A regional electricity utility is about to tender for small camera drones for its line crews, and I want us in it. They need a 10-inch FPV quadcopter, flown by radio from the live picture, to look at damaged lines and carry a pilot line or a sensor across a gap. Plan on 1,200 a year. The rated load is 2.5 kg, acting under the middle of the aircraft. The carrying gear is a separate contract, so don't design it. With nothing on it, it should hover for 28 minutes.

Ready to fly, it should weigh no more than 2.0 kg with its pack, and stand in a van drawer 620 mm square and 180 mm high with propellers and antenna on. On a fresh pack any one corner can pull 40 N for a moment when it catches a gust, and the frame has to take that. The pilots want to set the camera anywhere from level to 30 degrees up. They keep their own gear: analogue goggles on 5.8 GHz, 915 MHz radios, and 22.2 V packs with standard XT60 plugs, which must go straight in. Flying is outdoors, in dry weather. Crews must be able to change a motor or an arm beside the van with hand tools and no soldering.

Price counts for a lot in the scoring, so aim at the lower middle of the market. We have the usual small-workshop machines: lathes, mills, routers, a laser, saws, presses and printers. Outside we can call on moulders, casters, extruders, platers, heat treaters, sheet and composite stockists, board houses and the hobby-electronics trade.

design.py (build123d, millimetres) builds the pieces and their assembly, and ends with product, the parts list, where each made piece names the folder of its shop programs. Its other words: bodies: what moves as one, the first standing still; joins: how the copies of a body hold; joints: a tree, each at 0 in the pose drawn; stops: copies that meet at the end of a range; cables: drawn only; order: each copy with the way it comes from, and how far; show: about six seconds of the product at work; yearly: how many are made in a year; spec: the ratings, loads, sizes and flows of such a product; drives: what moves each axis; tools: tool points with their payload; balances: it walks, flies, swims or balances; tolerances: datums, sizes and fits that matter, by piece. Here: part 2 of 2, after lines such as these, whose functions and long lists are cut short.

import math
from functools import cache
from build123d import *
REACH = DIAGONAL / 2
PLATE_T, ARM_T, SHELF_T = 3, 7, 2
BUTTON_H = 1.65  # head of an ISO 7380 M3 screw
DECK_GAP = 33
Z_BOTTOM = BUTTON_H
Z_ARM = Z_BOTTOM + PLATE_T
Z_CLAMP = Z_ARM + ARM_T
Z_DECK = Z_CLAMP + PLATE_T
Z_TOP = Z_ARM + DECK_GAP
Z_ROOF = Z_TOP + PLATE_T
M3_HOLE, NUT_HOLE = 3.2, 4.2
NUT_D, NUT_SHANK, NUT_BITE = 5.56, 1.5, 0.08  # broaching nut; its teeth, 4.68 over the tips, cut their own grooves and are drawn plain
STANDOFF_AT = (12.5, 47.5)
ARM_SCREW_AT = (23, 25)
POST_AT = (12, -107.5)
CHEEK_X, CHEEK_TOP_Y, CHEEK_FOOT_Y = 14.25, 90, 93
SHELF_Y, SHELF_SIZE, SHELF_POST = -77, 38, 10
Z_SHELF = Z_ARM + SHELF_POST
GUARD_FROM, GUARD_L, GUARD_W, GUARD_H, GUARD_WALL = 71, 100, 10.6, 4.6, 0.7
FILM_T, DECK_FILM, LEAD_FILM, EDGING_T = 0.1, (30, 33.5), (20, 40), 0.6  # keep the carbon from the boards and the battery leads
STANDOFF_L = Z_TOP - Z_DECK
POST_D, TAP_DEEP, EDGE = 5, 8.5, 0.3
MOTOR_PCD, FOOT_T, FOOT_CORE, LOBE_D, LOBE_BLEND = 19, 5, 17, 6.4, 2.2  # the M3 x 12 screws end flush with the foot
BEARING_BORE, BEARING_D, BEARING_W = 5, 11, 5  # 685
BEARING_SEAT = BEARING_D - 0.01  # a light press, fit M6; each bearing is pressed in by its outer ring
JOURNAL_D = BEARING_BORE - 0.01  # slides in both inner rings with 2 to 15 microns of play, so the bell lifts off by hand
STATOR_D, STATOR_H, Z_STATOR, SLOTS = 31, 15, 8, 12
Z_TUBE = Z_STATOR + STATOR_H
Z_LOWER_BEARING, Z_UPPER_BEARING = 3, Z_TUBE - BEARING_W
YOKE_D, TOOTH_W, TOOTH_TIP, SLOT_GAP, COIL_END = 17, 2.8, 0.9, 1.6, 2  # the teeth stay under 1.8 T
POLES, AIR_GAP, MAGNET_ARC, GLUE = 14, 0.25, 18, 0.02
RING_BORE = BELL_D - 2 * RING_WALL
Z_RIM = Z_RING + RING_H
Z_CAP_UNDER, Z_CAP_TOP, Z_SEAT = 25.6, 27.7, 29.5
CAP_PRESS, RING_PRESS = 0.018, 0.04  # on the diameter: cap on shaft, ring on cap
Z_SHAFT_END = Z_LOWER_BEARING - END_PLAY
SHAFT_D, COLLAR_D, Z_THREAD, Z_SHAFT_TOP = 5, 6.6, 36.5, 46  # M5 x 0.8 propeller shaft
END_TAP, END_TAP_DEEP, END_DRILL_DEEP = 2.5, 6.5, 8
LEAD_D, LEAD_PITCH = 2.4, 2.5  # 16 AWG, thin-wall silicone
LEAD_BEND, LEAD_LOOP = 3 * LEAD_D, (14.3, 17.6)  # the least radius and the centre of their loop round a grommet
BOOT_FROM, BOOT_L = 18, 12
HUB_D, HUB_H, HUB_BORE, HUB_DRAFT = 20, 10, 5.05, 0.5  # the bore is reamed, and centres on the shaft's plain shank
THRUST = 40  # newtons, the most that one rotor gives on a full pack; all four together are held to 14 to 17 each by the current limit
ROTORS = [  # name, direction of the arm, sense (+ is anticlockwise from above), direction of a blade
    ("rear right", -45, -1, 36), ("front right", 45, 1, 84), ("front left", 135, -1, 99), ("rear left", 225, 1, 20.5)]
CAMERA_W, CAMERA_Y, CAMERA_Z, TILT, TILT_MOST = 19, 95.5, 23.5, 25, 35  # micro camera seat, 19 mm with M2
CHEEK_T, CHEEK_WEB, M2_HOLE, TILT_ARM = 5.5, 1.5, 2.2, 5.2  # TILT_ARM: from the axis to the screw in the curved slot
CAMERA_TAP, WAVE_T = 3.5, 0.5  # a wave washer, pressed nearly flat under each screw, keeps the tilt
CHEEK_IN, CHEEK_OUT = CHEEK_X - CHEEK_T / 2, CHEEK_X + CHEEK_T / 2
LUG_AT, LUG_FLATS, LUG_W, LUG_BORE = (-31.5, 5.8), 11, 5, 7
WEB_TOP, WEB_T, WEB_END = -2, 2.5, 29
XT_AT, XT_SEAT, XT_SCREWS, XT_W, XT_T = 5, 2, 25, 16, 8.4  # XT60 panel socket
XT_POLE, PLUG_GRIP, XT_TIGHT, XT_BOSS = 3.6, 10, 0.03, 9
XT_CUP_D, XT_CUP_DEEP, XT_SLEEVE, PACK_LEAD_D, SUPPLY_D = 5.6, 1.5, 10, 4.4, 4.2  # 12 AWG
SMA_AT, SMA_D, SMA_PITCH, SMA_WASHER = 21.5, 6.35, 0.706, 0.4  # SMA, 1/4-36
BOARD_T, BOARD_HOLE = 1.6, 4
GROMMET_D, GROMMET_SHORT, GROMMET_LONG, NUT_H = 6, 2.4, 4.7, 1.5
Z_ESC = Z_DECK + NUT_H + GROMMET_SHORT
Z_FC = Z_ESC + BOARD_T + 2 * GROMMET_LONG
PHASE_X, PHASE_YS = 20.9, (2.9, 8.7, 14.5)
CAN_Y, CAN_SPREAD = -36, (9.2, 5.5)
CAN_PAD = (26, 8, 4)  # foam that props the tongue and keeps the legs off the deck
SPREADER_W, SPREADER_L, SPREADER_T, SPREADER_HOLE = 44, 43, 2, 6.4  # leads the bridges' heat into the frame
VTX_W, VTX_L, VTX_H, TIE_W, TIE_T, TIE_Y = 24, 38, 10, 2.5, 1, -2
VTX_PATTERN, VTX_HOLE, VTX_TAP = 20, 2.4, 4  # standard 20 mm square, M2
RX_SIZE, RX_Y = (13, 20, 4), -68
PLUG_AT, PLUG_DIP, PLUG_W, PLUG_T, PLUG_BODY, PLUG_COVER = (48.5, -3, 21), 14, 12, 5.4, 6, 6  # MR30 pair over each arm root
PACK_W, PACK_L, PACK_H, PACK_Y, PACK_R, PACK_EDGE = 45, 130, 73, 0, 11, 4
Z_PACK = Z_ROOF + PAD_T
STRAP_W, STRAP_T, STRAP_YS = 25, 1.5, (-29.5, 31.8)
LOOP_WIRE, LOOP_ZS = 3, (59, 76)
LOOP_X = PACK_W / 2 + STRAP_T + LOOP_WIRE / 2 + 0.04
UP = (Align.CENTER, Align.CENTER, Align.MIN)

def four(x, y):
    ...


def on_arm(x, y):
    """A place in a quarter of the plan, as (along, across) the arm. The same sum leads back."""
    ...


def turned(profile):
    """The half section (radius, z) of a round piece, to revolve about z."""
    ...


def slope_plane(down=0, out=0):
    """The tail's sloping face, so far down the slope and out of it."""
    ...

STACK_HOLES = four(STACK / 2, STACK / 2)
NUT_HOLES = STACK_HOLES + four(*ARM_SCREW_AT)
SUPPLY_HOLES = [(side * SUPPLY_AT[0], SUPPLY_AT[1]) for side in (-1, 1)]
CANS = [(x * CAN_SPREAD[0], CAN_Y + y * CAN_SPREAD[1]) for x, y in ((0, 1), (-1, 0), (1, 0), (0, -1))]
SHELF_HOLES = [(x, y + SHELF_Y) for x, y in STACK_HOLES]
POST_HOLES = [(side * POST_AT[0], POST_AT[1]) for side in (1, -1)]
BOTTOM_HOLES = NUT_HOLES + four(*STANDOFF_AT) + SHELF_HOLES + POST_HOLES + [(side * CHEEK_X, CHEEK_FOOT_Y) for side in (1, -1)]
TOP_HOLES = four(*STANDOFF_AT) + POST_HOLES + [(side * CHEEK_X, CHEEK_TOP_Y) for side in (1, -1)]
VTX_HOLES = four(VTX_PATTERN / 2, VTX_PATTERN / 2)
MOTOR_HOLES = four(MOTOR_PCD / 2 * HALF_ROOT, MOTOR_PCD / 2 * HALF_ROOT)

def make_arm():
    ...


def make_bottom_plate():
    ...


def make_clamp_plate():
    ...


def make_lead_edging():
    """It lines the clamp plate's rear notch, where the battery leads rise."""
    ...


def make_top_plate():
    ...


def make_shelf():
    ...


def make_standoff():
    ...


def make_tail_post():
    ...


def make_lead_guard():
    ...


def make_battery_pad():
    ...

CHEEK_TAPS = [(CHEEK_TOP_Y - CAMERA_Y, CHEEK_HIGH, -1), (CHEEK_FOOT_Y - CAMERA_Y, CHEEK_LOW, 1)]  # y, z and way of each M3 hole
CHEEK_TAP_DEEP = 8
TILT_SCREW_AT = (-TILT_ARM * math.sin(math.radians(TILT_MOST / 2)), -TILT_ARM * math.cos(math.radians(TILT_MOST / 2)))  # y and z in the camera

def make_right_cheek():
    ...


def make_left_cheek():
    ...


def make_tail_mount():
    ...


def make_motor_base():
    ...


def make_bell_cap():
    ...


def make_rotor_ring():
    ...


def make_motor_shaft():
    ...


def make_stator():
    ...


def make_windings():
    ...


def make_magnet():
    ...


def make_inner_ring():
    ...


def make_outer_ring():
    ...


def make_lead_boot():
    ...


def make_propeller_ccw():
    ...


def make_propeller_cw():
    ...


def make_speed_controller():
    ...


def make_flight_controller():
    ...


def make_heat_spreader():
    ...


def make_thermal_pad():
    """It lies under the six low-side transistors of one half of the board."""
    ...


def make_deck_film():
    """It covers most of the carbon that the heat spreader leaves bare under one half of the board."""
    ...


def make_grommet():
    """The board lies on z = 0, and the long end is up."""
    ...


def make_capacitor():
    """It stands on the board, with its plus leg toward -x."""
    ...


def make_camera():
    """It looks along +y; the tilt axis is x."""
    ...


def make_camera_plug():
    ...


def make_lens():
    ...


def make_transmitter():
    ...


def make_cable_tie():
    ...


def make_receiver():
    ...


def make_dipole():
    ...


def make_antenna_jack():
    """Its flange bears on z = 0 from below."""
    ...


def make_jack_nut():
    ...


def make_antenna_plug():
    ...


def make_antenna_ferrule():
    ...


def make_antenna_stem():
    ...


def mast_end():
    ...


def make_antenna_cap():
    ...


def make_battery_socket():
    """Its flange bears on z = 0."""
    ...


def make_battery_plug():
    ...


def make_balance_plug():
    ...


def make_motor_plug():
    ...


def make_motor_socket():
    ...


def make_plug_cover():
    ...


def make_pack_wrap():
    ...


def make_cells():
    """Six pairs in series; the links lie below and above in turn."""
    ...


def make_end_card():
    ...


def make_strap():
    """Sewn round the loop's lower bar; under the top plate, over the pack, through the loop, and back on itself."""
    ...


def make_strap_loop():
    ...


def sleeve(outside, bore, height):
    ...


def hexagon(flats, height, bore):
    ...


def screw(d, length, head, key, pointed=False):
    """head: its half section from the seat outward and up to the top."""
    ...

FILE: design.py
@cache
def make_button_screw(d, length):
    r, h = {3: (2.85, BUTTON_H), 2.5: (2.35, 1.4)}[d]
    return screw(d, length, [(r, 0), (r, 0.2 * h), (0.76 * r, 0.76 * h, 0.8 * r), (0.44 * r, h)], {3: 2, 2.5: 1.5}[d])


@cache
def make_m2_screw(length):
    return screw(2, length, [(1.9, 0), (1.9, 1.8), (1.75, 2)], 1.5)


@cache
def make_socket_screw():
    return screw(2.2, 9.5, [(2.1, 0), (2.1, 1), (1.4, 1.8)], 1.3, pointed=True)


@cache
def make_press_nut():
    shank = (NUT_HOLE + NUT_BITE) / 2
    with BuildPart() as nut:
        revolve(turned([(1.5, -NUT_SHANK), (shank - 0.2, -NUT_SHANK), (shank, 0.3 - NUT_SHANK), (shank, 0), (NUT_D / 2, 0), (NUT_D / 2, NUT_H, 0.3), (1.5, NUT_H)]), Axis.Z)
    return nut.part


@cache
def make_propeller_nut():
    with BuildPart() as nut:
        add(hexagon(8, 4.6, 0))
        revolve(turned([(0, 0), (5.25, 0), (5.25, 0.8), (3.8, 1.5), (3.8, 6, 1), (0, 6)]), Axis.Z)
        Hole(SHAFT_D / 2)
    return nut.part


# ================================================================ where things stand
def at(place, x=0, y=0, z=0):
    """A point of a placed piece, in the aircraft."""
    return list((place * Pos(x, y, z)).position)


def way(place, x=0, y=0, z=0):
    return list((place * Pos(x, y, z)).position - place.position)


FLIP = Rot(180, 0, 0)
SPOKE = [Rot(0, 0, angle) for _, angle, _, _ in ROTORS]
HAND = [-sense for _, _, sense, _ in ROTORS]  # 1 where the arm lies face up, -1 where it is turned over
ARMS = [s * (Pos(0, 0, Z_ARM) if hand > 0 else Pos(0, 0, Z_CLAMP) * FLIP) for s, hand in zip(SPOKE, HAND)]
MOTORS = [s * Pos(REACH, 0, Z_CLAMP) for s in SPOKE]
BELLS = [Pos(m.position) * Rot(0, 0, rotor[3]) for m, rotor in zip(MOTORS, ROTORS)]
PLUGS = [s * Pos(PLUG_AT[0], hand * PLUG_AT[1], PLUG_AT[2]) * Rot(0, PLUG_DIP, 0) for s, hand in zip(SPOKE, HAND)]
CAGE = Pos(0, CAMERA_Y, CAMERA_Z)
CAMERA = CAGE * Rot(TILT, 0, 0)
CAMERA_SCREWS = [CAMERA * Pos(side * (CHEEK_IN + CHEEK_WEB), *p) * Rot(0, side * 90, 0) for side in (1, -1) for p in ((0, 0), TILT_SCREW_AT)]
TAIL = Pos(0, POST_AT[1], Z_ARM)
SOCKET = TAIL * slope_plane(XT_AT, XT_SEAT).location
JACK = TAIL * slope_plane(SMA_AT).location
DIPOLE = TAIL * Pos(0, *LUG_AT)
VTX = Pos(0, SHELF_Y, Z_SHELF + SHELF_T)
PACK = Pos(0, PACK_Y, Z_PACK)
BALANCE = Pos(16, -110, 51.5) * Rot(0, 15, -8)  # it hangs free on the bench, and is tucked under the rear strap for flight
BEARING_ZS = (Z_LOWER_BEARING, Z_UPPER_BEARING)

if __name__ == "__main__":
    stack_nut, shelf_post, washer = hexagon(5.5, 2.4, 3), hexagon(5.5, SHELF_POST, 3), sleeve(6, 2.7, 0.5)
    plug_sleeve = sleeve(XT_CUP_D - 0.1, PACK_LEAD_D + 0.2, XT_SLEEVE)
    assembly = Compound(children=[
        Pos(0, 0, Z_BOTTOM) * make_bottom_plate(),  # Bottom plate-1
        *[place * make_arm() for place in ARMS],  # Arm
        Pos(0, 0, Z_CLAMP) * make_clamp_plate(),  # Clamp plate-1
        Pos(0, 0, Z_CLAMP) * make_lead_edging(),  # Lead edging-1
        *[Pos(0, 0, Z_DECK) * Rot(0, 0, turn) * make_deck_film() for turn in (0, 180)],  # Deck film
        Pos(0, SHELF_Y, Z_ARM) * Box(*LEAD_FILM, FILM_T, align=UP),  # Lead film-1
        Pos(0, 0, Z_TOP) * make_top_plate(),  # Top plate-1
        *[Pos(*p, Z_DECK) * make_press_nut() for p in NUT_HOLES],  # Press nut
        *[Pos(*p, Z_BOTTOM) * FLIP * make_button_screw(3, 35) for p in STACK_HOLES],  # Stack screw
        *[Pos(*p, Z_BOTTOM) * FLIP * make_button_screw(3, 16) for p in four(*ARM_SCREW_AT)],  # Arm screw
        *[Pos(*p, Z_BOTTOM) * FLIP * make_button_screw(3, 20) for p in four(*STANDOFF_AT)],  # Standoff screw
        *[Pos(*p, Z_DECK) * make_standoff() for p in four(*STANDOFF_AT)],  # Standoff
        *[Pos(*p, Z_ARM) * make_tail_post() for p in POST_HOLES],  # Tail post
        *[Pos(*p, Z_BOTTOM) * FLIP * make_button_screw(3, 8) for p in BOTTOM_HOLES[-8:]],  # Bottom screw
        *[Pos(*p, Z_ROOF) * make_button_screw(3, 8) for p in TOP_HOLES],  # Top screw
        *[s * Pos(GUARD_FROM, 0, Z_CLAMP) * make_lead_guard() for s in SPOKE],  # Lead guard
        *[m * make_motor_base() for m in MOTORS],  # Motor base
        *[m * Pos(*p, -ARM_T) * FLIP * make_button_screw(3, 12) for m in MOTORS for p in MOTOR_HOLES],  # Motor screw, thread lock
        *[m * make_stator() for m in MOTORS],  # Stator
        *[m * make_windings() for m in MOTORS],  # Windings
        *[m * Pos(-BOOT_FROM - BOOT_L, 0, 0) * make_lead_boot() for m in MOTORS],  # Lead boot
        *[m * Pos(0, 0, z) * make_outer_ring() for m in MOTORS for z in BEARING_ZS],  # Bearing outer ring
        *[b * Pos(0, 0, z) * make_inner_ring() for b in BELLS for z in BEARING_ZS],  # Bearing inner ring
        *[b * make_motor_shaft() for b in BELLS],  # Motor shaft
        *[b * make_bell_cap() for b in BELLS],  # Bell cap
        *[b * make_rotor_ring() for b in BELLS],  # Rotor ring
        *[b * Rot(0, 0, k * 360 / POLES - MAGNET_ARC / 2) * make_magnet() for b in BELLS for k in range(POLES)],  # Magnet
        *[b * Pos(0, 0, Z_SHAFT_END - 0.5) * washer for b in BELLS],  # Shaft washer
        *[b * Pos(0, 0, Z_SHAFT_END - 0.5) * FLIP * make_button_screw(END_TAP, 6) for b in BELLS],  # Shaft screw, thread lock
        *[b * Pos(0, 0, Z_SEAT) * make_propeller_cw() for b in BELLS[0::2]],  # Propeller CW
        *[b * Pos(0, 0, Z_SEAT) * make_propeller_ccw() for b in BELLS[1::2]],  # Propeller CCW
        *[b * Pos(0, 0, Z_SEAT + HUB_H) * make_propeller_nut() for b in BELLS],  # Propeller nut
        *[p * make_motor_plug() for p in PLUGS],  # Motor plug
        *[p * make_motor_socket() for p in PLUGS],  # Motor socket
        *[p * Rot(0, 0, turn) * Pos(PLUG_BODY, 0, 0) * make_plug_cover() for p in PLUGS for turn in (0, 180)],  # Plug cover
        Pos(0, 0, Z_ESC) * make_speed_controller(),  # Speed controller-1
        *[Pos(*p, Z_ESC) * make_grommet() for p in STACK_HOLES],  # Lower grommet
        *[Pos(*p, Z_ESC + BOARD_T) * make_capacitor() for p in CANS],  # Capacitor
        Pos(0, CAN_Y - 2, Z_DECK) * Box(*CAN_PAD, align=UP),  # Capacitor pad-1
        Pos(0, 0, Z_DECK) * make_heat_spreader(),  # Heat spreader-1
        *[Pos(0, 0, Z_DECK + SPREADER_T) * Rot(0, 0, turn) * make_thermal_pad() for turn in (0, 180)],  # Thermal pad
        Pos(0, 0, Z_FC) * make_flight_controller(),  # Flight controller-1
        *[Pos(*p, Z_FC + BOARD_T) * FLIP * make_grommet() for p in STACK_HOLES],  # Upper grommet
        *[Pos(*p, Z_FC + BOARD_T + GROMMET_SHORT) * stack_nut for p in STACK_HOLES],  # Stack nut, thread lock
        CAGE * make_right_cheek(),  # Right cheek-1
        CAGE * make_left_cheek(),  # Left cheek-1
        CAMERA * make_camera(),  # Camera-1
        CAMERA * make_lens(),  # Lens-1
        CAMERA * make_camera_plug(),  # Camera plug-1
        *[place * sleeve(5, M2_HOLE, WAVE_T) for place in CAMERA_SCREWS],  # Camera washer
        *[place * Pos(0, 0, WAVE_T) * make_m2_screw(6) for place in CAMERA_SCREWS],  # Camera screw
        *[Pos(*p, Z_ARM) * shelf_post for p in SHELF_HOLES],  # Shelf post
        Pos(0, SHELF_Y, Z_SHELF) * make_shelf(),  # Shelf-1
        *[Pos(*p, Z_SHELF + SHELF_T) * make_button_screw(3, 6) for p in SHELF_HOLES],  # Shelf screw
        VTX * make_transmitter(),  # Video transmitter-1
        *[VTX * Pos(*p, -SHELF_T) * FLIP * make_m2_screw(5) for p in VTX_HOLES],  # Transmitter screw
        VTX * Pos(0, TIE_Y, 0) * make_cable_tie(),  # Cable tie-1
        Pos(0, RX_Y, Z_TOP) * make_receiver(),  # Receiver-1
        TAIL * make_tail_mount(),  # Tail mount-1
        SOCKET * make_battery_socket(),  # Battery socket-1
        *[SOCKET * Pos(side * XT_SCREWS / 2, 0, 2) * make_socket_screw() for side in (1, -1)],  # Socket screw
        JACK * Pos(0, 0, WEB_TOP - WEB_T) * make_antenna_jack(),  # Antenna jack-1
        JACK * Pos(0, 0, WEB_TOP) * sleeve(10.5, 6.5, SMA_WASHER),  # Jack washer-1
        JACK * Pos(0, 0, WEB_TOP + SMA_WASHER) * make_jack_nut(),  # Jack nut-1
        JACK * Pos(0, 0, 0.5) * make_antenna_plug(),  # Antenna plug-1
        JACK * Pos(0, 0, 10) * make_antenna_ferrule(),  # Antenna ferrule-1
        JACK * make_antenna_stem(),  # Antenna stem-1
        JACK * mast_end().location * make_antenna_cap(),  # Antenna cap-1
        DIPOLE * make_dipole(),  # Dipole-1
        Pos(0, 0, Z_ROOF) * make_battery_pad(),  # Battery pad-1
        PACK * make_pack_wrap(),  # Pack wrap-1
        PACK * make_cells(),  # Cells-1
        PACK * make_end_card(),  # Front card-1
        PACK * Rot(0, 0, 180) * make_end_card(),  # Rear card-1
        SOCKET * Pos(0, 0, 2) * make_battery_plug(),  # Battery plug-1
        *[SOCKET * Pos(side * XT_POLE, 0, 2 + PLUG_GRIP - XT_CUP_DEEP) * plug_sleeve for side in (1, -1)],  # Plug sleeve
        BALANCE * make_balance_plug(),  # Balance plug-1
        *[Pos(0, y, 0) * make_strap() for y in STRAP_YS],  # Strap
        *[Pos(LOOP_X, y, sum(LOOP_ZS) / 2) * make_strap_loop() for y in STRAP_YS],  # Strap loop
    ])


# ================================================================ product
def names(piece, count=1, first=1):
    return [f"{piece}-{k}" for k in range(first, first + count)]


def thread(male, d, pitch, start, end):
    return {"male": male, "d": d, "pitch": pitch, "from": list(start), "to": list(end)}


def made(folder, material, finish, **more):
    return {"folder": folder, "material": material, "finish": finish, **more}


def bought(what, material, finish, grams, **more):
    return {"bought": what, "material": material, "finish": finish, "grams": grams, **more}


def put(copies, source=None, travel=40, **more):
    step = {"put": [copies] if isinstance(copies, str) else copies, **more}
    return {**step, "from": list(source), "travel": travel} if source else step


def cable(d, colour, *stops):
    """Each stop is (point, direction) on the frame, or (body, point, direction)."""
    return {"d": d, "finish": "black rubber" if colour == "black" else f"{colour} plastic", "through": [["frame", *s][-3:] for s in stops]}


def run(*points, start=None, end=None):
    """Stops through the points, each heading from the one before to the one after."""
    heads = [list(Vector(*points[min(k + 1, len(points) - 1)]) - Vector(*points[max(k - 1, 0)])) for k in range(len(points))]
    return list(zip(map(list, points), [start or heads[0], *heads[1:-1], end or heads[-1]]))


ABOVE, BELOW, BEHIND, AHEAD = (0, 0, 1), (0, 0, -1), (0, -1, 0), (0, 1, 0)
TAILWARD = way(JACK, z=1)
INWARD = way(JACK, z=-1)
LAMINATE, CARBON, BLACK = "phenolic laminate", "#232425 plastic", "#18181a plastic"
CARBON_SHEET = "carbon fibre"  # woven, cut with its fibres along the arms
STATOR_UNIT = "wound stator 3115 for a brushless outrunner motor, 12 slots, 900 KV, 25.2 V 62 A"
PACK_UNIT = "Li-ion battery pack 6S2P 21700, 22.2 V 8.4 Ah 186 Wh 90 A, with XT60 plug and balance lead"
CAMERA_UNIT = "analogue FPV camera 19 mm, 1500 lines, 125 degrees, 4.5 to 27 V 1 W"
ANTENNA_UNIT = "video antenna 5.8 GHz, circular, 160 mm, SMA plug"
PLUG_UNIT = "MR30 three-pole connector pair with covers, 30 A"
STRAP_UNIT = "hook-and-loop battery strap 25 x 400 with steel loop"
XT60_UNIT = "XT60 plug with heat-shrink sleeves, 60 A"
GROMMET_UNIT = "silicone damping grommet M3 for a 4 mm hole"
PILLAR_THREADS = lambda length: [thread(False, 3, 0.5, (0, 0, 0), (0, 0, TAP_DEEP)), thread(False, 3, 0.5, (0, 0, length), (0, 0, length - TAP_DEEP))]
CHEEK_THREADS = lambda side: [thread(False, 3, 0.5, (side * CHEEK_X, y, z), (side * CHEEK_X, y, z + w * CHEEK_TAP_DEEP)) for y, z, w in CHEEK_TAPS]

pieces = {
    "Bottom plate": made("bottom_plate", CARBON_SHEET, CARBON),
    "Arm": made("arm", CARBON_SHEET, CARBON),
    "Clamp plate": made("clamp_plate", CARBON_SHEET, CARBON),
    "Top plate": made("top_plate", LAMINATE, CARBON),
    "Shelf": made("shelf", LAMINATE, CARBON),
    "Standoff": made("standoff", "aluminium 6061-T6", "black anodised", threads=PILLAR_THREADS(STANDOFF_L)),
    "Tail post": made("tail_post", "aluminium 6061-T6", "black anodised", threads=PILLAR_THREADS(DECK_GAP)),
    "Right cheek": made("right_cheek", "aluminium 7075-T6", "black anodised", threads=CHEEK_THREADS(1)),
    "Left cheek": made("left_cheek", "aluminium 7075-T6", "black anodised", threads=CHEEK_THREADS(-1)),
    "Tail mount": made("tail_mount", "PA12", BLACK),
    "Lead guard": made("lead_guard", "PVC", "#0c0c0e plastic"),
    "Heat spreader": made("heat_spreader", "aluminium 5052-H32", "black anodised"),
    "Battery pad": made("battery_pad", "rubber CR", "black rubber"),
    "Motor base": made("motor_base", "aluminium 7075-T6", "black anodised", threads=[thread(False, 3, 0.5, (*p, 0), (*p, FOOT_T)) for p in MOTOR_HOLES]),
    "Bell cap": made("bell_cap", "aluminium 7075-T6", "black anodised"),
    "Rotor ring": made("rotor_ring", "mild steel S235", "#1c1c1e paint"),
    "Motor shaft": made("motor_shaft", "stainless steel 420", "stainless steel", threads=[
        thread(True, SHAFT_D, 0.8, (0, 0, Z_SHAFT_TOP), (0, 0, Z_THREAD)), thread(False, END_TAP, 0.45, (0, 0, Z_SHAFT_END), (0, 0, Z_SHAFT_END + END_TAP_DEEP))]),
    "Propeller CW": made("propeller_cw", "PA6-GF30", "#2b2d2e plastic"),
    "Propeller CCW": made("propeller_ccw", "PA6-GF30", "#2b2d2e plastic"),
    "Speed controller": made("speed_controller", "FR4", BLACK),
    "Flight controller": made("flight_controller", "FR4", BLACK),
    "Stator": bought(STATOR_UNIT, "electrical steel M270-35A", "#2f4a38 paint", 34),
    "Windings": bought(STATOR_UNIT, "copper", "copper", 25),
    "Magnet": bought("arc magnet N52H, 15 x 5.1 x 1.25", "neodymium", "nickel", 0.7),
    "Bearing outer ring": {"bought": "BEARING 685"},
    "Bearing inner ring": {"bought": "BEARING 685"},
    "Shaft washer": {"bought": "ISO7089 M2.5"},
    "Shaft screw, thread lock": {"bought": "ISO7380 M2.5x6"},
    "Motor screw, thread lock": {"bought": "ISO7380 M3x12", "finish": "zinc steel"},
    "Propeller nut": bought("propeller lock nut M5, nylon insert, 8 across flats, flange 10.5, 6 high", "steel", "blackened steel", 2, threads=[thread(False, SHAFT_D, 0.8, (0, 0, 0), (0, 0, 6))]),
    "Lead boot": bought("heat-shrink sleeve 9.5, adhesive lined", "polyolefin", "black rubber", 0.2),
    "Motor plug": bought(PLUG_UNIT, "PA6", "#f2b632 plastic", 1.2),
    "Motor socket": bought(PLUG_UNIT, "PA6", "#f2b632 plastic", 1.2),
    "Plug cover": bought(PLUG_UNIT, "PA6", "#55585c plastic", 0.3),
    "Press nut": bought("broaching nut M3 for laminate, knurled shank 4.68 x 1.5, for a 4.2 hole", "steel", "blackened steel", 0.3, threads=[thread(False, 3, 0.5, (0, 0, NUT_H), (0, 0, -NUT_SHANK))]),
    "Stack screw": {"bought": "ISO7380 M3x35", "finish": "zinc steel"},
    "Arm screw": {"bought": "ISO7380 M3x16", "finish": "zinc steel"},
    "Standoff screw": {"bought": "ISO7380 M3x20", "finish": "zinc steel"},
    "Bottom screw": {"bought": "ISO7380 M3x8", "finish": "zinc steel"},
    "Top screw": {"bought": "ISO7380 M3x8", "finish": "zinc steel"},
    "Shelf screw": {"bought": "ISO7380 M3x6", "finish": "blackened steel"},
    "Camera screw": {"bought": "ISO4762 M2x6"},
    "Camera washer": {"bought": "DIN137 M2"},
    "Socket screw": {"bought": "TAPPING 2.2x9.5"},
    "Stack nut, thread lock": {"bought": "ISO4032 M3"},  # it bears on silicone, which gives no preload
    "Shelf post": bought("hexagon standoff M3 x 10, female-female, 5.5 across flats, aluminium", "aluminium", "black anodised", 0.6, threads=[thread(False, 3, 0.5, (0, 0, 0), (0, 0, SHELF_POST))]),
    "Lower grommet": bought(GROMMET_UNIT, "silicone", "grey rubber", 0.2),
    "Upper grommet": bought(GROMMET_UNIT, "silicone", "black rubber", 0.2),
    "Capacitor": bought("polymer aluminium capacitor 270 uF 50 V, 4.3 A ripple, 10 x 13", "aluminium", BLACK, 1.5),
    "Capacitor pad": bought("self-adhesive foam strip, 4 thick, 26 x 8", "foam", "black foam", 0.15),
    "Thermal pad": bought("soft thermal gap pad, 3 W/mK, insulating, 1 thick, die cut", "silicone", "grey rubber", 1.4),
    "Deck film": bought("self-adhesive insulating film, 0.1 thick, die cut", "PC", BLACK, 0.05),
    "Lead film": bought("self-adhesive insulating film, 0.1 thick, 20 x 40", "PC", BLACK, 0.1),
    "Lead edging": bought("self-adhesive edging strip, 3 x 0.6, soft", "PVC", "black rubber", 0.1),
    "Camera": bought(CAMERA_UNIT, "aluminium", "#3a3b3e paint", 6, threads=[thread(False, 2, 0.4, (s * CAMERA_W / 2, *p), (s * (CAMERA_W / 2 - CAMERA_TAP), *p)) for s in (1, -1) for p in ((0, 0), TILT_SCREW_AT)]),
    "Camera plug": bought(CAMERA_UNIT, "PA6", "white plastic", 0.2),
    "Lens": bought(CAMERA_UNIT, "aluminium and glass", "#0c0c0e plastic", 3.5),
    "Video transmitter": bought("video transmitter 5.8 GHz 2.5 W in a finned case with fan, 7 to 36 V 12 W", "aluminium", "black anodised", 21,
                                threads=[thread(False, 2, 0.4, (*p, 0), (*p, VTX_TAP)) for p in VTX_HOLES]),
    "Transmitter screw": {"bought": "ISO4762 M2x5"},
    "Cable tie": bought("nylon zip tie, 2.5 wide, drawn round a box", "PA6", BLACK, 0.3),
    "Receiver": bought("control receiver 915 MHz, 5 V 0.5 W, sleeved", "FR4", "#d8d8d4 plastic", 2),
    "Dipole": bought("T dipole antenna 915 MHz with coaxial lead", "TPE", "black rubber", 4),
    "Antenna jack": bought("SMA bulkhead jack with pigtail", "brass", "gold", 3, threads=[thread(True, SMA_D, SMA_PITCH, (0, 0, 10), (0, 0, 1))]),
    "Jack washer": bought("SMA panel washer, 6.5 x 10.5 x 0.4", "brass", "gold", 0.2),
    "Jack nut": bought("SMA panel nut 1/4-36", "brass", "gold", 0.4, threads=[thread(False, SMA_D, SMA_PITCH, (0, 0, 0), (0, 0, 2))]),
    "Antenna plug": bought(ANTENNA_UNIT, "brass", "#18181a paint", 3, threads=[thread(False, SMA_D, SMA_PITCH, (0, 0, 0), (0, 0, 5))]),
    "Antenna ferrule": bought(ANTENNA_UNIT, "brass", "gold", 1),
    "Antenna stem": bought(ANTENNA_UNIT, "sleeved coaxial line", "black rubber", 6),
    "Antenna cap": bought(ANTENNA_UNIT, "PC", "#b8323a plastic", 3),
    "Battery socket": bought("XT60 panel socket, 60 A", "PA6", BLACK, 5),
    "Battery plug": bought(XT60_UNIT, "PA6", "#f2b632 plastic", 4),
    "Plug sleeve": bought(XT60_UNIT, "polyolefin", "black rubber", 0.1),
    "Balance plug": bought("JST-XH plug, 7 poles", "PA6", "white plastic", 0.6),
    "Pack wrap": bought(PACK_UNIT, "PVC", "#0c0c0e plastic", 20),
    "Cells": bought(PACK_UNIT, "steel", "#7d8084 plastic", 830),
    "Front card": bought(PACK_UNIT, "card", "#456359 paint", 1),
    "Rear card": bought(PACK_UNIT, "card", "#456359 paint", 1),
    "Strap": bought(STRAP_UNIT, "fabric", "#262628 fabric", 9),
    "Strap loop": bought(STRAP_UNIT, "steel", "chrome", 3),
}

bodies, joins, joints, drives, motor_steps, cables = {"frame": []}, [], [], [], [], []

for k, (rotor, _, sense, _) in enumerate(ROTORS):
    n = k + 1
    base, stator, coils, shaft, cap, ring = (f"{p}-{n}" for p in ("Motor base", "Stator", "Windings", "Motor shaft", "Bell cap", "Rotor ring"))
    washer_n, screw_n = f"Shaft washer-{n}", f"Shaft screw, thread lock-{n}"
    magnets, outers, inners = names("Magnet", POLES, k * POLES + 1), names("Bearing outer ring", 2, 2 * k + 1), names("Bearing inner ring", 2, 2 * k + 1)
    propeller = f"Propeller {'CCW' if sense > 0 else 'CW'}-{k // 2 + 1}"
    bodies[f"{rotor} rotor"] = [shaft, cap, ring, *magnets, *inners, washer_n, screw_n, propeller, f"Propeller nut-{n}"]
    joins += [[cap, shaft, "press"], [ring, cap, "press"], [ring, cap, "glue"], [stator, base, "glue"]]  # ring and stator with retaining compound
    joins += [[m, ring, "glue"] for m in magnets] + [[o, base, "press"] for o in outers]
    joints.append({"name": rotor, "type": "hinge", "on": "frame", "moves": f"{rotor} rotor", "at": at(MOTORS[k], z=Z_UPPER_BEARING), "axis": [0, 0, sense]})
    drives.append({"joint": rotor, "by": [stator, ring], "rated": 0.3, "peak": 0.62, "speed": 15000 * 6, "brake": False})
    motor_steps += [
        {"group": f"bell {n}", "steps": [put(cap), put(shaft, BELOW, 30), put(ring, BELOW, 30), put(magnets, BELOW, 25)]},  # cured, then balanced with putty to 0.2 g mm
        {"group": f"motor {n}", "steps": [put(base), put([outers[0], inners[0]], BELOW, 15), put([outers[1], inners[1]], ABOVE, 15), put([stator, coils], ABOVE, 25),
                                          put(f"@bell {n}", ABOVE, 30), put(washer_n, BELOW, 10), put(screw_n, BELOW, 15)]}]
CAMERA_PARTS = ["Camera-1", "Lens-1", "Camera plug-1"]
bodies["camera"] = [*CAMERA_PARTS, *names("Camera washer", 4), *names("Camera screw", 4)]
joints.append({"name": "camera tilt", "type": "hinge", "on": "frame", "moves": "camera", "at": at(CAGE), "axis": [1, 0, 0], "range": [-TILT, TILT_MOST - TILT], "holds_by": ["Right cheek-1", "Camera-1"]})
joins += [[nut, "Clamp plate-1", "press"] for nut in names("Press nut", 8)]
taped = [*zip(names("Lead guard", 4), names("Arm", 4)), ("Capacitor pad-1", "Clamp plate-1"), ("Heat spreader-1", "Clamp plate-1"), ("Receiver-1", "Top plate-1"),
         *[(film, "Clamp plate-1") for film in names("Deck film", 2)], ("Lead edging-1", "Clamp plate-1"), ("Lead film-1", "Bottom plate-1"),
         *[(pad, "Heat spreader-1") for pad in names("Thermal pad", 2)], ("Battery pad-1", "Top plate-1"), ("Front card-1", "Cells-1"), ("Rear card-1", "Cells-1")]
joins += [[*pair, "glue"] for pair in taped]  # stuck on with adhesive tape
joins += [[can, "Speed controller-1", "solder"] for can in names("Capacitor", len(CANS))] + [["Cable tie-1", "Video transmitter-1", "tie"]]
joins += [["Dipole-1", "Tail mount-1", "snap"]] + [["Tail mount-1", post, "press"] for post in names("Tail post", 2)]
joins += [["Battery plug-1", "Battery socket-1", "press"]]  # its sprung contacts hold it, and it pulls out by hand
joins += [[strap, held, "tie"] for strap in names("Strap", 2) for held in ("Pack wrap-1", "Top plate-1")]  # closed by hook and loop

# Rails and leads
#   pack, 22.2 V (25.2 full), 90 A: 12 AWG through the XT60 to the speed controller. No switch; pulling the plug cuts everything
#     it draws 17 A in a hover, and 45 to 59 A with the rated load. It has no fuse or protection of its own, which would cut the rotors in flight
#   current limit, 60 A lasting and 90 A for 10 s: four shunts read the total, to 264 A. The flight controller lowers all four throttles alike
#     to hold it, and the bridges' own controllers, which read the same signal, cut their duty from 110 A. At 90 A the rotors lift 1.3 to 1.5 times the laden weight
#   each motor: its own bridge on the speed controller, three 16 AWG leads through an MR30 pair; position from back EMF
#     a pole carries 15 A rms in a laden hover and 25 A at the limit; the motor's peak of 62 A lasts for the tenths of a second of a spin-up
#     the board lies outside the rotors' wash: its 9 to 15 W in a laden hover leave by its faces, its fourteen leads, and the spreader into the frame
#     1080 uF at 50 V bear 17 A of ripple; the surge diode holds 40 A of braking current under 36 V
#   ribbon, speed to flight controller: pack volts 1 A behind a 2 A fuse, ground, four motor commands, current reading
#   5 V 2 A from the flight controller's converter: camera and receiver; 3.3 V 0.6 A from it: controller and gyro
# video transmitter with its fan: pack volts 0.6 A; coaxial lead to the jack
#   stop: the receiver's disarm channel, or loss of its signal, stops all four bridges through the flight controller
Z_LEAD, Z_PADS = Z_CLAMP + GUARD_WALL + LEAD_D / 2 + 0.1, Z_ESC + BOARD_T


def phase_lead(lane, high):
    """Places (x, y, z) and headings of a front right lead: from its pad, round the grommet beside the other two, and back into line with the arm."""
    middle, pad = LEAD_BEND + LEAD_PITCH, Vector(PHASE_X, PHASE_YS[lane + 1]) - Vector(LEAD_LOOP)
    first, second = middle - lane * LEAD_PITCH, middle + lane * LEAD_PITCH
    swing = math.acos(1 - (middle - on_arm(*LEAD_LOOP)[1] + PLUG_AT[1]) / (2 * middle))
    start, end = math.atan2(pad.Y, pad.X) - math.acos(first / pad.length), math.radians(-225) - swing
    ray = lambda a: Vector(math.cos(a), math.sin(a))
    back = Vector(LEAD_LOOP) + ray(end) * 2 * middle
    turns = [start + (end - start) * k / 6 for k in range(7)]
    places = [Vector(LEAD_LOOP) + pad, *(Vector(LEAD_LOOP) + ray(a) * first for a in turns), back - ray(end + swing / 2) * second]
    heads = [-ray(a + math.pi / 2) for a in (start, *turns, end + swing / 2)]
    heights = [Z_PADS + 2.3, Z_PADS + 2.5, Z_PADS + 3, high - 0.3, high, high, high, high, Z_PADS + 4]
    return [((p.X, p.Y, z), (h.X, h.Y, 0)) for p, h, z in zip(places, heads, heights)]


for k, (spoke, plug, hand) in enumerate(zip(SPOKE, PLUGS, HAND)):
    out, (sx, sy) = way(spoke, 1), four(1, 1)[k]
    for lane, pad_y in zip((-1, 0, 1), PHASE_YS):
        v = hand * lane * LEAD_PITCH
        cables.append(cable(LEAD_D, "black", (at(plug, PLUG_BODY, v), way(plug, 1)), (at(plug, PLUG_BODY + PLUG_COVER - 1, v), way(plug, 1)), (at(spoke, GUARD_FROM + 1, v, Z_LEAD), out),
                            (at(spoke, GUARD_FROM + GUARD_L, v, Z_LEAD), out), (at(spoke, REACH - BOOT_FROM, v, Z_LEAD - 0.1), out),
                            (at(spoke, REACH - 10.5, v, Z_CLAMP + Z_STATOR - COIL_END), way(spoke, 0.7, 0, 1))))
        loop = [[[sx * x, sy * y, z] for x, y, z in stop] for stop in phase_lead(lane, Z_PADS + (4.7 if sy > 0 else 4))]  # the front ones pass between the ribbon's sockets
        cables.append(cable(LEAD_D, "black", *loop, (at(plug, 2.5 - PLUG_BODY - PLUG_COVER, v), way(plug, 1)), (at(plug, -PLUG_BODY, v), way(plug, 1))))
        cables.append({**cable(3, "black", *run((sx * PHASE_X, sy * pad_y, Z_PADS), (sx * PHASE_X, sy * pad_y, Z_PADS + 3))), "finish": "tin"})  # its solder joint
REAR, FOUR_CORES = PACK_Y - PACK_L / 2, ((-1.5, "red"), (-0.5, "black"), (0.5, "yellow"), (1.5, "white"))
cables += [
    cable(PACK_LEAD_D, "red", *run((13, REAR + 1, 86), (13, -75, 76), (3, -89, 68), (0, -106, 72), (9, -120, 78), (20, -135, 81), (19, -152, 84), (9, -158, 79), (-1, -151, 70), (-3.5, -141, 58), end=INWARD),
          *run(at(SOCKET, -XT_POLE, 0, PLUG_GRIP + XT_SLEEVE), at(SOCKET, -XT_POLE, 0, PLUG_GRIP + 0.5))),
    cable(PACK_LEAD_D, "black", *run((11, REAR + 1, 80), (4, -79, 76), (-10, -93, 76), (-10, -111, 80), (4, -123, 85), (19, -135, 88), (27, -148, 89), (25, -160, 85), (15, -161, 75), (6, -149, 62), end=INWARD),
          *run(at(SOCKET, XT_POLE, 0, PLUG_GRIP + XT_SLEEVE), at(SOCKET, XT_POLE, 0, PLUG_GRIP + 0.5))),
    *[cable(1.5, "red" if k == 6 else "black", *run((-13, REAR + 1, 78 + 1.5 * k), (-13 + 0.5 * k, -88, 82 + 1.2 * k), (-6 + 0.7 * k, -104 + 0.8 * k, 82 + k), (7 + 0.5 * k, -114 + 1.3 * k, 79 + 0.5 * k),
                                                   (16 + 0.4 * k, -118 + 1.9 * k, 67), at(BALANCE, 0, 2.5 * (k - 3), 2.75), end=way(BALANCE, z=-1))) for k in range(7)],
    *[cable(SUPPLY_D, colour, *run(at(SOCKET, side * XT_POLE, 0, -10), (side * 3.6, -102.5, 17.5), (side * 4, -92, 9.5), (side * 4, -79, 7), start=INWARD, end=AHEAD),
            ([x, y - 3 * SUPPLY_D, 7], AHEAD), ([x, y - 3.7, 10.7], (0, 1, 1)), ([x, y, Z_ESC + 1], ABOVE)) for side, colour, (x, y) in zip((-1, 1), ("red", "black"), SUPPLY_HOLES)],
    *[cable(0.9, colour, ([3.5 - k, 19, Z_PADS + 1.5], AHEAD), ([3.5 - k, 24, Z_PADS + 1.5], AHEAD), ([3.5 - k, 27.2, (Z_PADS + Z_FC) / 2], ABOVE), ([3.5 - k, 24, Z_FC - 1.5], BEHIND), ([3.5 - k, 17, Z_FC - 1.5], BEHIND))
      for k, colour in enumerate(("red", "black", "white", "white", "white", "white", "yellow", "black"))],
    *[cable(0.9, colour, *run((x, 16, Z_FC + BOARD_T + 1.5), (x, 30, 31), (x, 55, 27), (x, 72, 25), start=AHEAD), ("camera", at(CAMERA, x, -11, 5.5), way(CAMERA, y=1)))
      for x, colour in ((1, "red"), (0, "black"), (-1, "yellow"))],
    cable(3.2, "black", *run((0, 30, 31), (0, 55, 27), (0, 72, 25))),  # their sleeve
    *[cable(0.9, colour, *run((x - 5, -17, Z_FC + BOARD_T + 1.5), (x - 5, -26, 34.6), (x - 5, -36, 34.8), (x - 6, -45, 34.2), (x - 7, -51, 28), (x - 7.5, SHELF_Y + VTX_L / 2, 24), start=BEHIND, end=BEHIND)) for x, colour in FOUR_CORES],
    *[cable(0.9, colour, *run((x + 5, -17, Z_FC + BOARD_T + 1.5), (x + 4.5, -26, 34.6), (x + 4, -36, 34.8), (x + 2, -48, 34.8), (x, RX_Y + RX_SIZE[1] / 2, Z_TOP - 2), start=BEHIND, end=BEHIND)) for x, colour in FOUR_CORES],
    cable(1.8, "brown", *run((0, SHELF_Y - VTX_L / 2, 21), (0, -104, 15), (0, -113, 12), at(JACK, z=WEB_TOP - WEB_T - 6), start=BEHIND, end=TAILWARD)),
    cable(1.2, "black", *run((4, RX_Y - RX_SIZE[1] / 2, Z_TOP - 2), (7, -95, 31), (7, -104, 20), (6.5, -116, 8), (3, -127, 7), at(DIPOLE, y=LUG_BORE / 2 - 0.1), start=BEHIND, end=BEHIND)),
]

PACK_PARTS = ["Pack wrap-1", "Cells-1", "Front card-1", "Rear card-1"]
order = [  # the frame's M3 screws go in with medium thread lock; leads are soldered or plugged before the roof goes on
    *motor_steps,
    {"group": "clamp", "steps": [put("Clamp plate-1"), put(names("Press nut", 8), ABOVE, 10), put(names("Deck film", 2), ABOVE, 10), put("Lead edging-1", ABOVE, 10)]},
    {"group": "esc", "steps": [put("Speed controller-1"), put(names("Lower grommet", 4), ABOVE, 12), put(names("Capacitor", len(CANS)), ABOVE, 15)]},  # with the motor sockets' leads soldered on
    {"group": "fc", "steps": [put("Flight controller-1"), put(names("Upper grommet", 4), BELOW, 12)]},
    {"group": "cage", "steps": [put(CAMERA_PARTS), *[put(copies, (side, 0, 0), 15) for side, cheek, first in ((1, "Right", 1), (-1, "Left", 3))
                                                    for copies in (f"{cheek} cheek-1", *names("Camera washer", 2, first), names("Camera screw", 2, first))]]},
    {"group": "video", "steps": [put("Shelf-1"), put("Video transmitter-1", ABOVE, 15), put(names("Transmitter screw", 4), BELOW, 10), put("Cable tie-1", in_place="tied")]},
    {"group": "tail", "steps": [put("Tail mount-1"), put("Antenna jack-1", INWARD, 14), put("Jack washer-1", TAILWARD, 15), put("Jack nut-1", TAILWARD, 15),
                                put("Battery socket-1", TAILWARD, 20),  # its two leads are soldered on beforehand, and go through the opening first
                                put(names("Socket screw", 2), TAILWARD, 15), put("Dipole-1", BELOW, 12)]},
    {"group": "roof", "steps": [put("Top plate-1"), put("Receiver-1", BELOW, 10), put("Battery pad-1", ABOVE, 10)]},
    put("Bottom plate-1"), put("Lead film-1", ABOVE, 10), *[put(arm, ABOVE, 15) for arm in names("Arm", 4)], put("@clamp", ABOVE, 15),
    put(names("Arm screw", 4), BELOW, 20), put(names("Stack screw", 4), BELOW, 40), put(names("Standoff screw", 4), BELOW, 25), put(names("Standoff", 4), ABOVE, 15),
    put(names("Lead guard", 4), ABOVE, 10), *[put(f"@motor {n}", ABOVE, 20) for n in range(1, 5)], put(names("Motor screw, thread lock", 16), BELOW, 15),
    put(names("Lead boot", 4), in_place="threaded"),  # each motor's leads are then slipped sideways into their guard
    put(names("Tail post", 2), ABOVE, 10), put(names("Bottom screw", 2, 5), BELOW, 12), put("@tail", ABOVE, 40),  # its leads lie forward along the bottom plate, ends up
    put("Heat spreader-1", ABOVE, 25), put(names("Thermal pad", 2), ABOVE, 25), put("Capacitor pad-1", ABOVE, 10),
    put("@esc", ABOVE, 25),  # the tongue comes down over the ends of the leads, which are soldered in the open; they stay clear of the flight controller for service
    *[put([f"Motor plug-{n}", f"Motor socket-{n}", *names("Plug cover", 2, 2 * n - 1)], ABOVE, 25) for n in range(1, 5)],
    put("@fc", ABOVE, 20), put(names("Stack nut, thread lock", 4), ABOVE, 10),  # run down until they touch, and a quarter of a turn more
    put(names("Shelf post", 4), ABOVE, 10), put(names("Bottom screw", 4), BELOW, 12), put("@video", ABOVE, 30), put(names("Shelf screw", 4), ABOVE, 25),
    put("@cage", ABOVE, 20), put(names("Bottom screw", 2, 7), BELOW, 12),
    put(["Antenna plug-1", "Antenna ferrule-1", "Antenna stem-1", "Antenna cap-1"], TAILWARD, 15),
    put("@roof", ABOVE, 20), put(names("Top screw", 8), ABOVE, 12),
    put(PACK_PARTS, ABOVE, 20), put(names("Strap loop", 2), (1, 0, 0), 15), put(names("Strap", 2), in_place="wound"),
    put(names("Propeller CW", 2) + names("Propeller CCW", 2), ABOVE, 25), put(names("Propeller nut", 4), ABOVE, 12),  # each propeller is tried on a balancer first
    put("Balance plug-1", ABOVE, 20), put(["Battery plug-1", *names("Plug sleeve", 2)], TAILWARD, 15),  # power comes last, when no hand is at a propeller
]

spin = lambda *turns: {rotor[0]: 360 * t for rotor, t in zip(ROTORS, turns)}
product = {
    "name": "10-inch FPV quadcopter",
    "yearly": 1200,
    "pieces": pieces,
    "bodies": bodies,
    "joins": joins,
    "joints": joints,
    "stops": [{"joint": "camera tilt", "at": end, "between": ["Camera screw-2", "Right cheek-1"]} for end in (-TILT, TILT_MOST - TILT)],
    "drives": drives,
    "tools": [{"on": "Bottom plate-1", "at": [0, 0, Z_BOTTOM], "payload_kg": 2.5}],  # the rated load only: it has no tool, and no fitting for one
    "balances": True,
    "tolerances": {  # the motor's seats
        "Motor shaft": {"features": [{"at": [JOURNAL_D / 2, 0, Z_STATOR], "size": "h5"}, {"at": [(SHAFT_D + CAP_PRESS) / 2, 0, Z_CAP_TOP], "size": "js5"}]},
        "Motor base": {"features": [{"at": [BEARING_SEAT / 2, 0, z + BEARING_W / 2], "size": "JS6"} for z in BEARING_ZS]},
        "Bell cap": {"features": [{"at": [SHAFT_D / 2, 0, Z_CAP_TOP], "size": "H6"}, {"at": [(RING_BORE + RING_PRESS) / 2, 0, Z_RIM - 0.5], "size": "js6"}]},
        "Rotor ring": {"features": [{"at": [RING_BORE / 2, 0, Z_RIM - 1], "size": "JS6"}]},
    },
    "cables": cables,
    "order": order,
    "show": [
        {"move": {"camera tilt": -TILT}, "seconds": 0.6},
        {"move": {"camera tilt": TILT_MOST - TILT}, "seconds": 0.8},
        {"move": spin(1, 1, 1, 1), "seconds": 1.2, "steady": True},
        {"move": spin(6, 6, 6, 6), "seconds": 1.8, "steady": True},
        {"move": spin(12, 10, 10, 12), "seconds": 1.6, "steady": True},
    ],
    "spec": {"grams": 2000, "volts": 22.2, "watts": 386, "run_hours": 0.47, "rpm": 15000, "use": "outdoor",
             "loads": [{"on": f"Motor base-{k + 1}", "newtons": THRUST, "way": ABOVE, "at": at(m, z=Z_TUBE)} for k, m in enumerate(MOTORS)]},
}
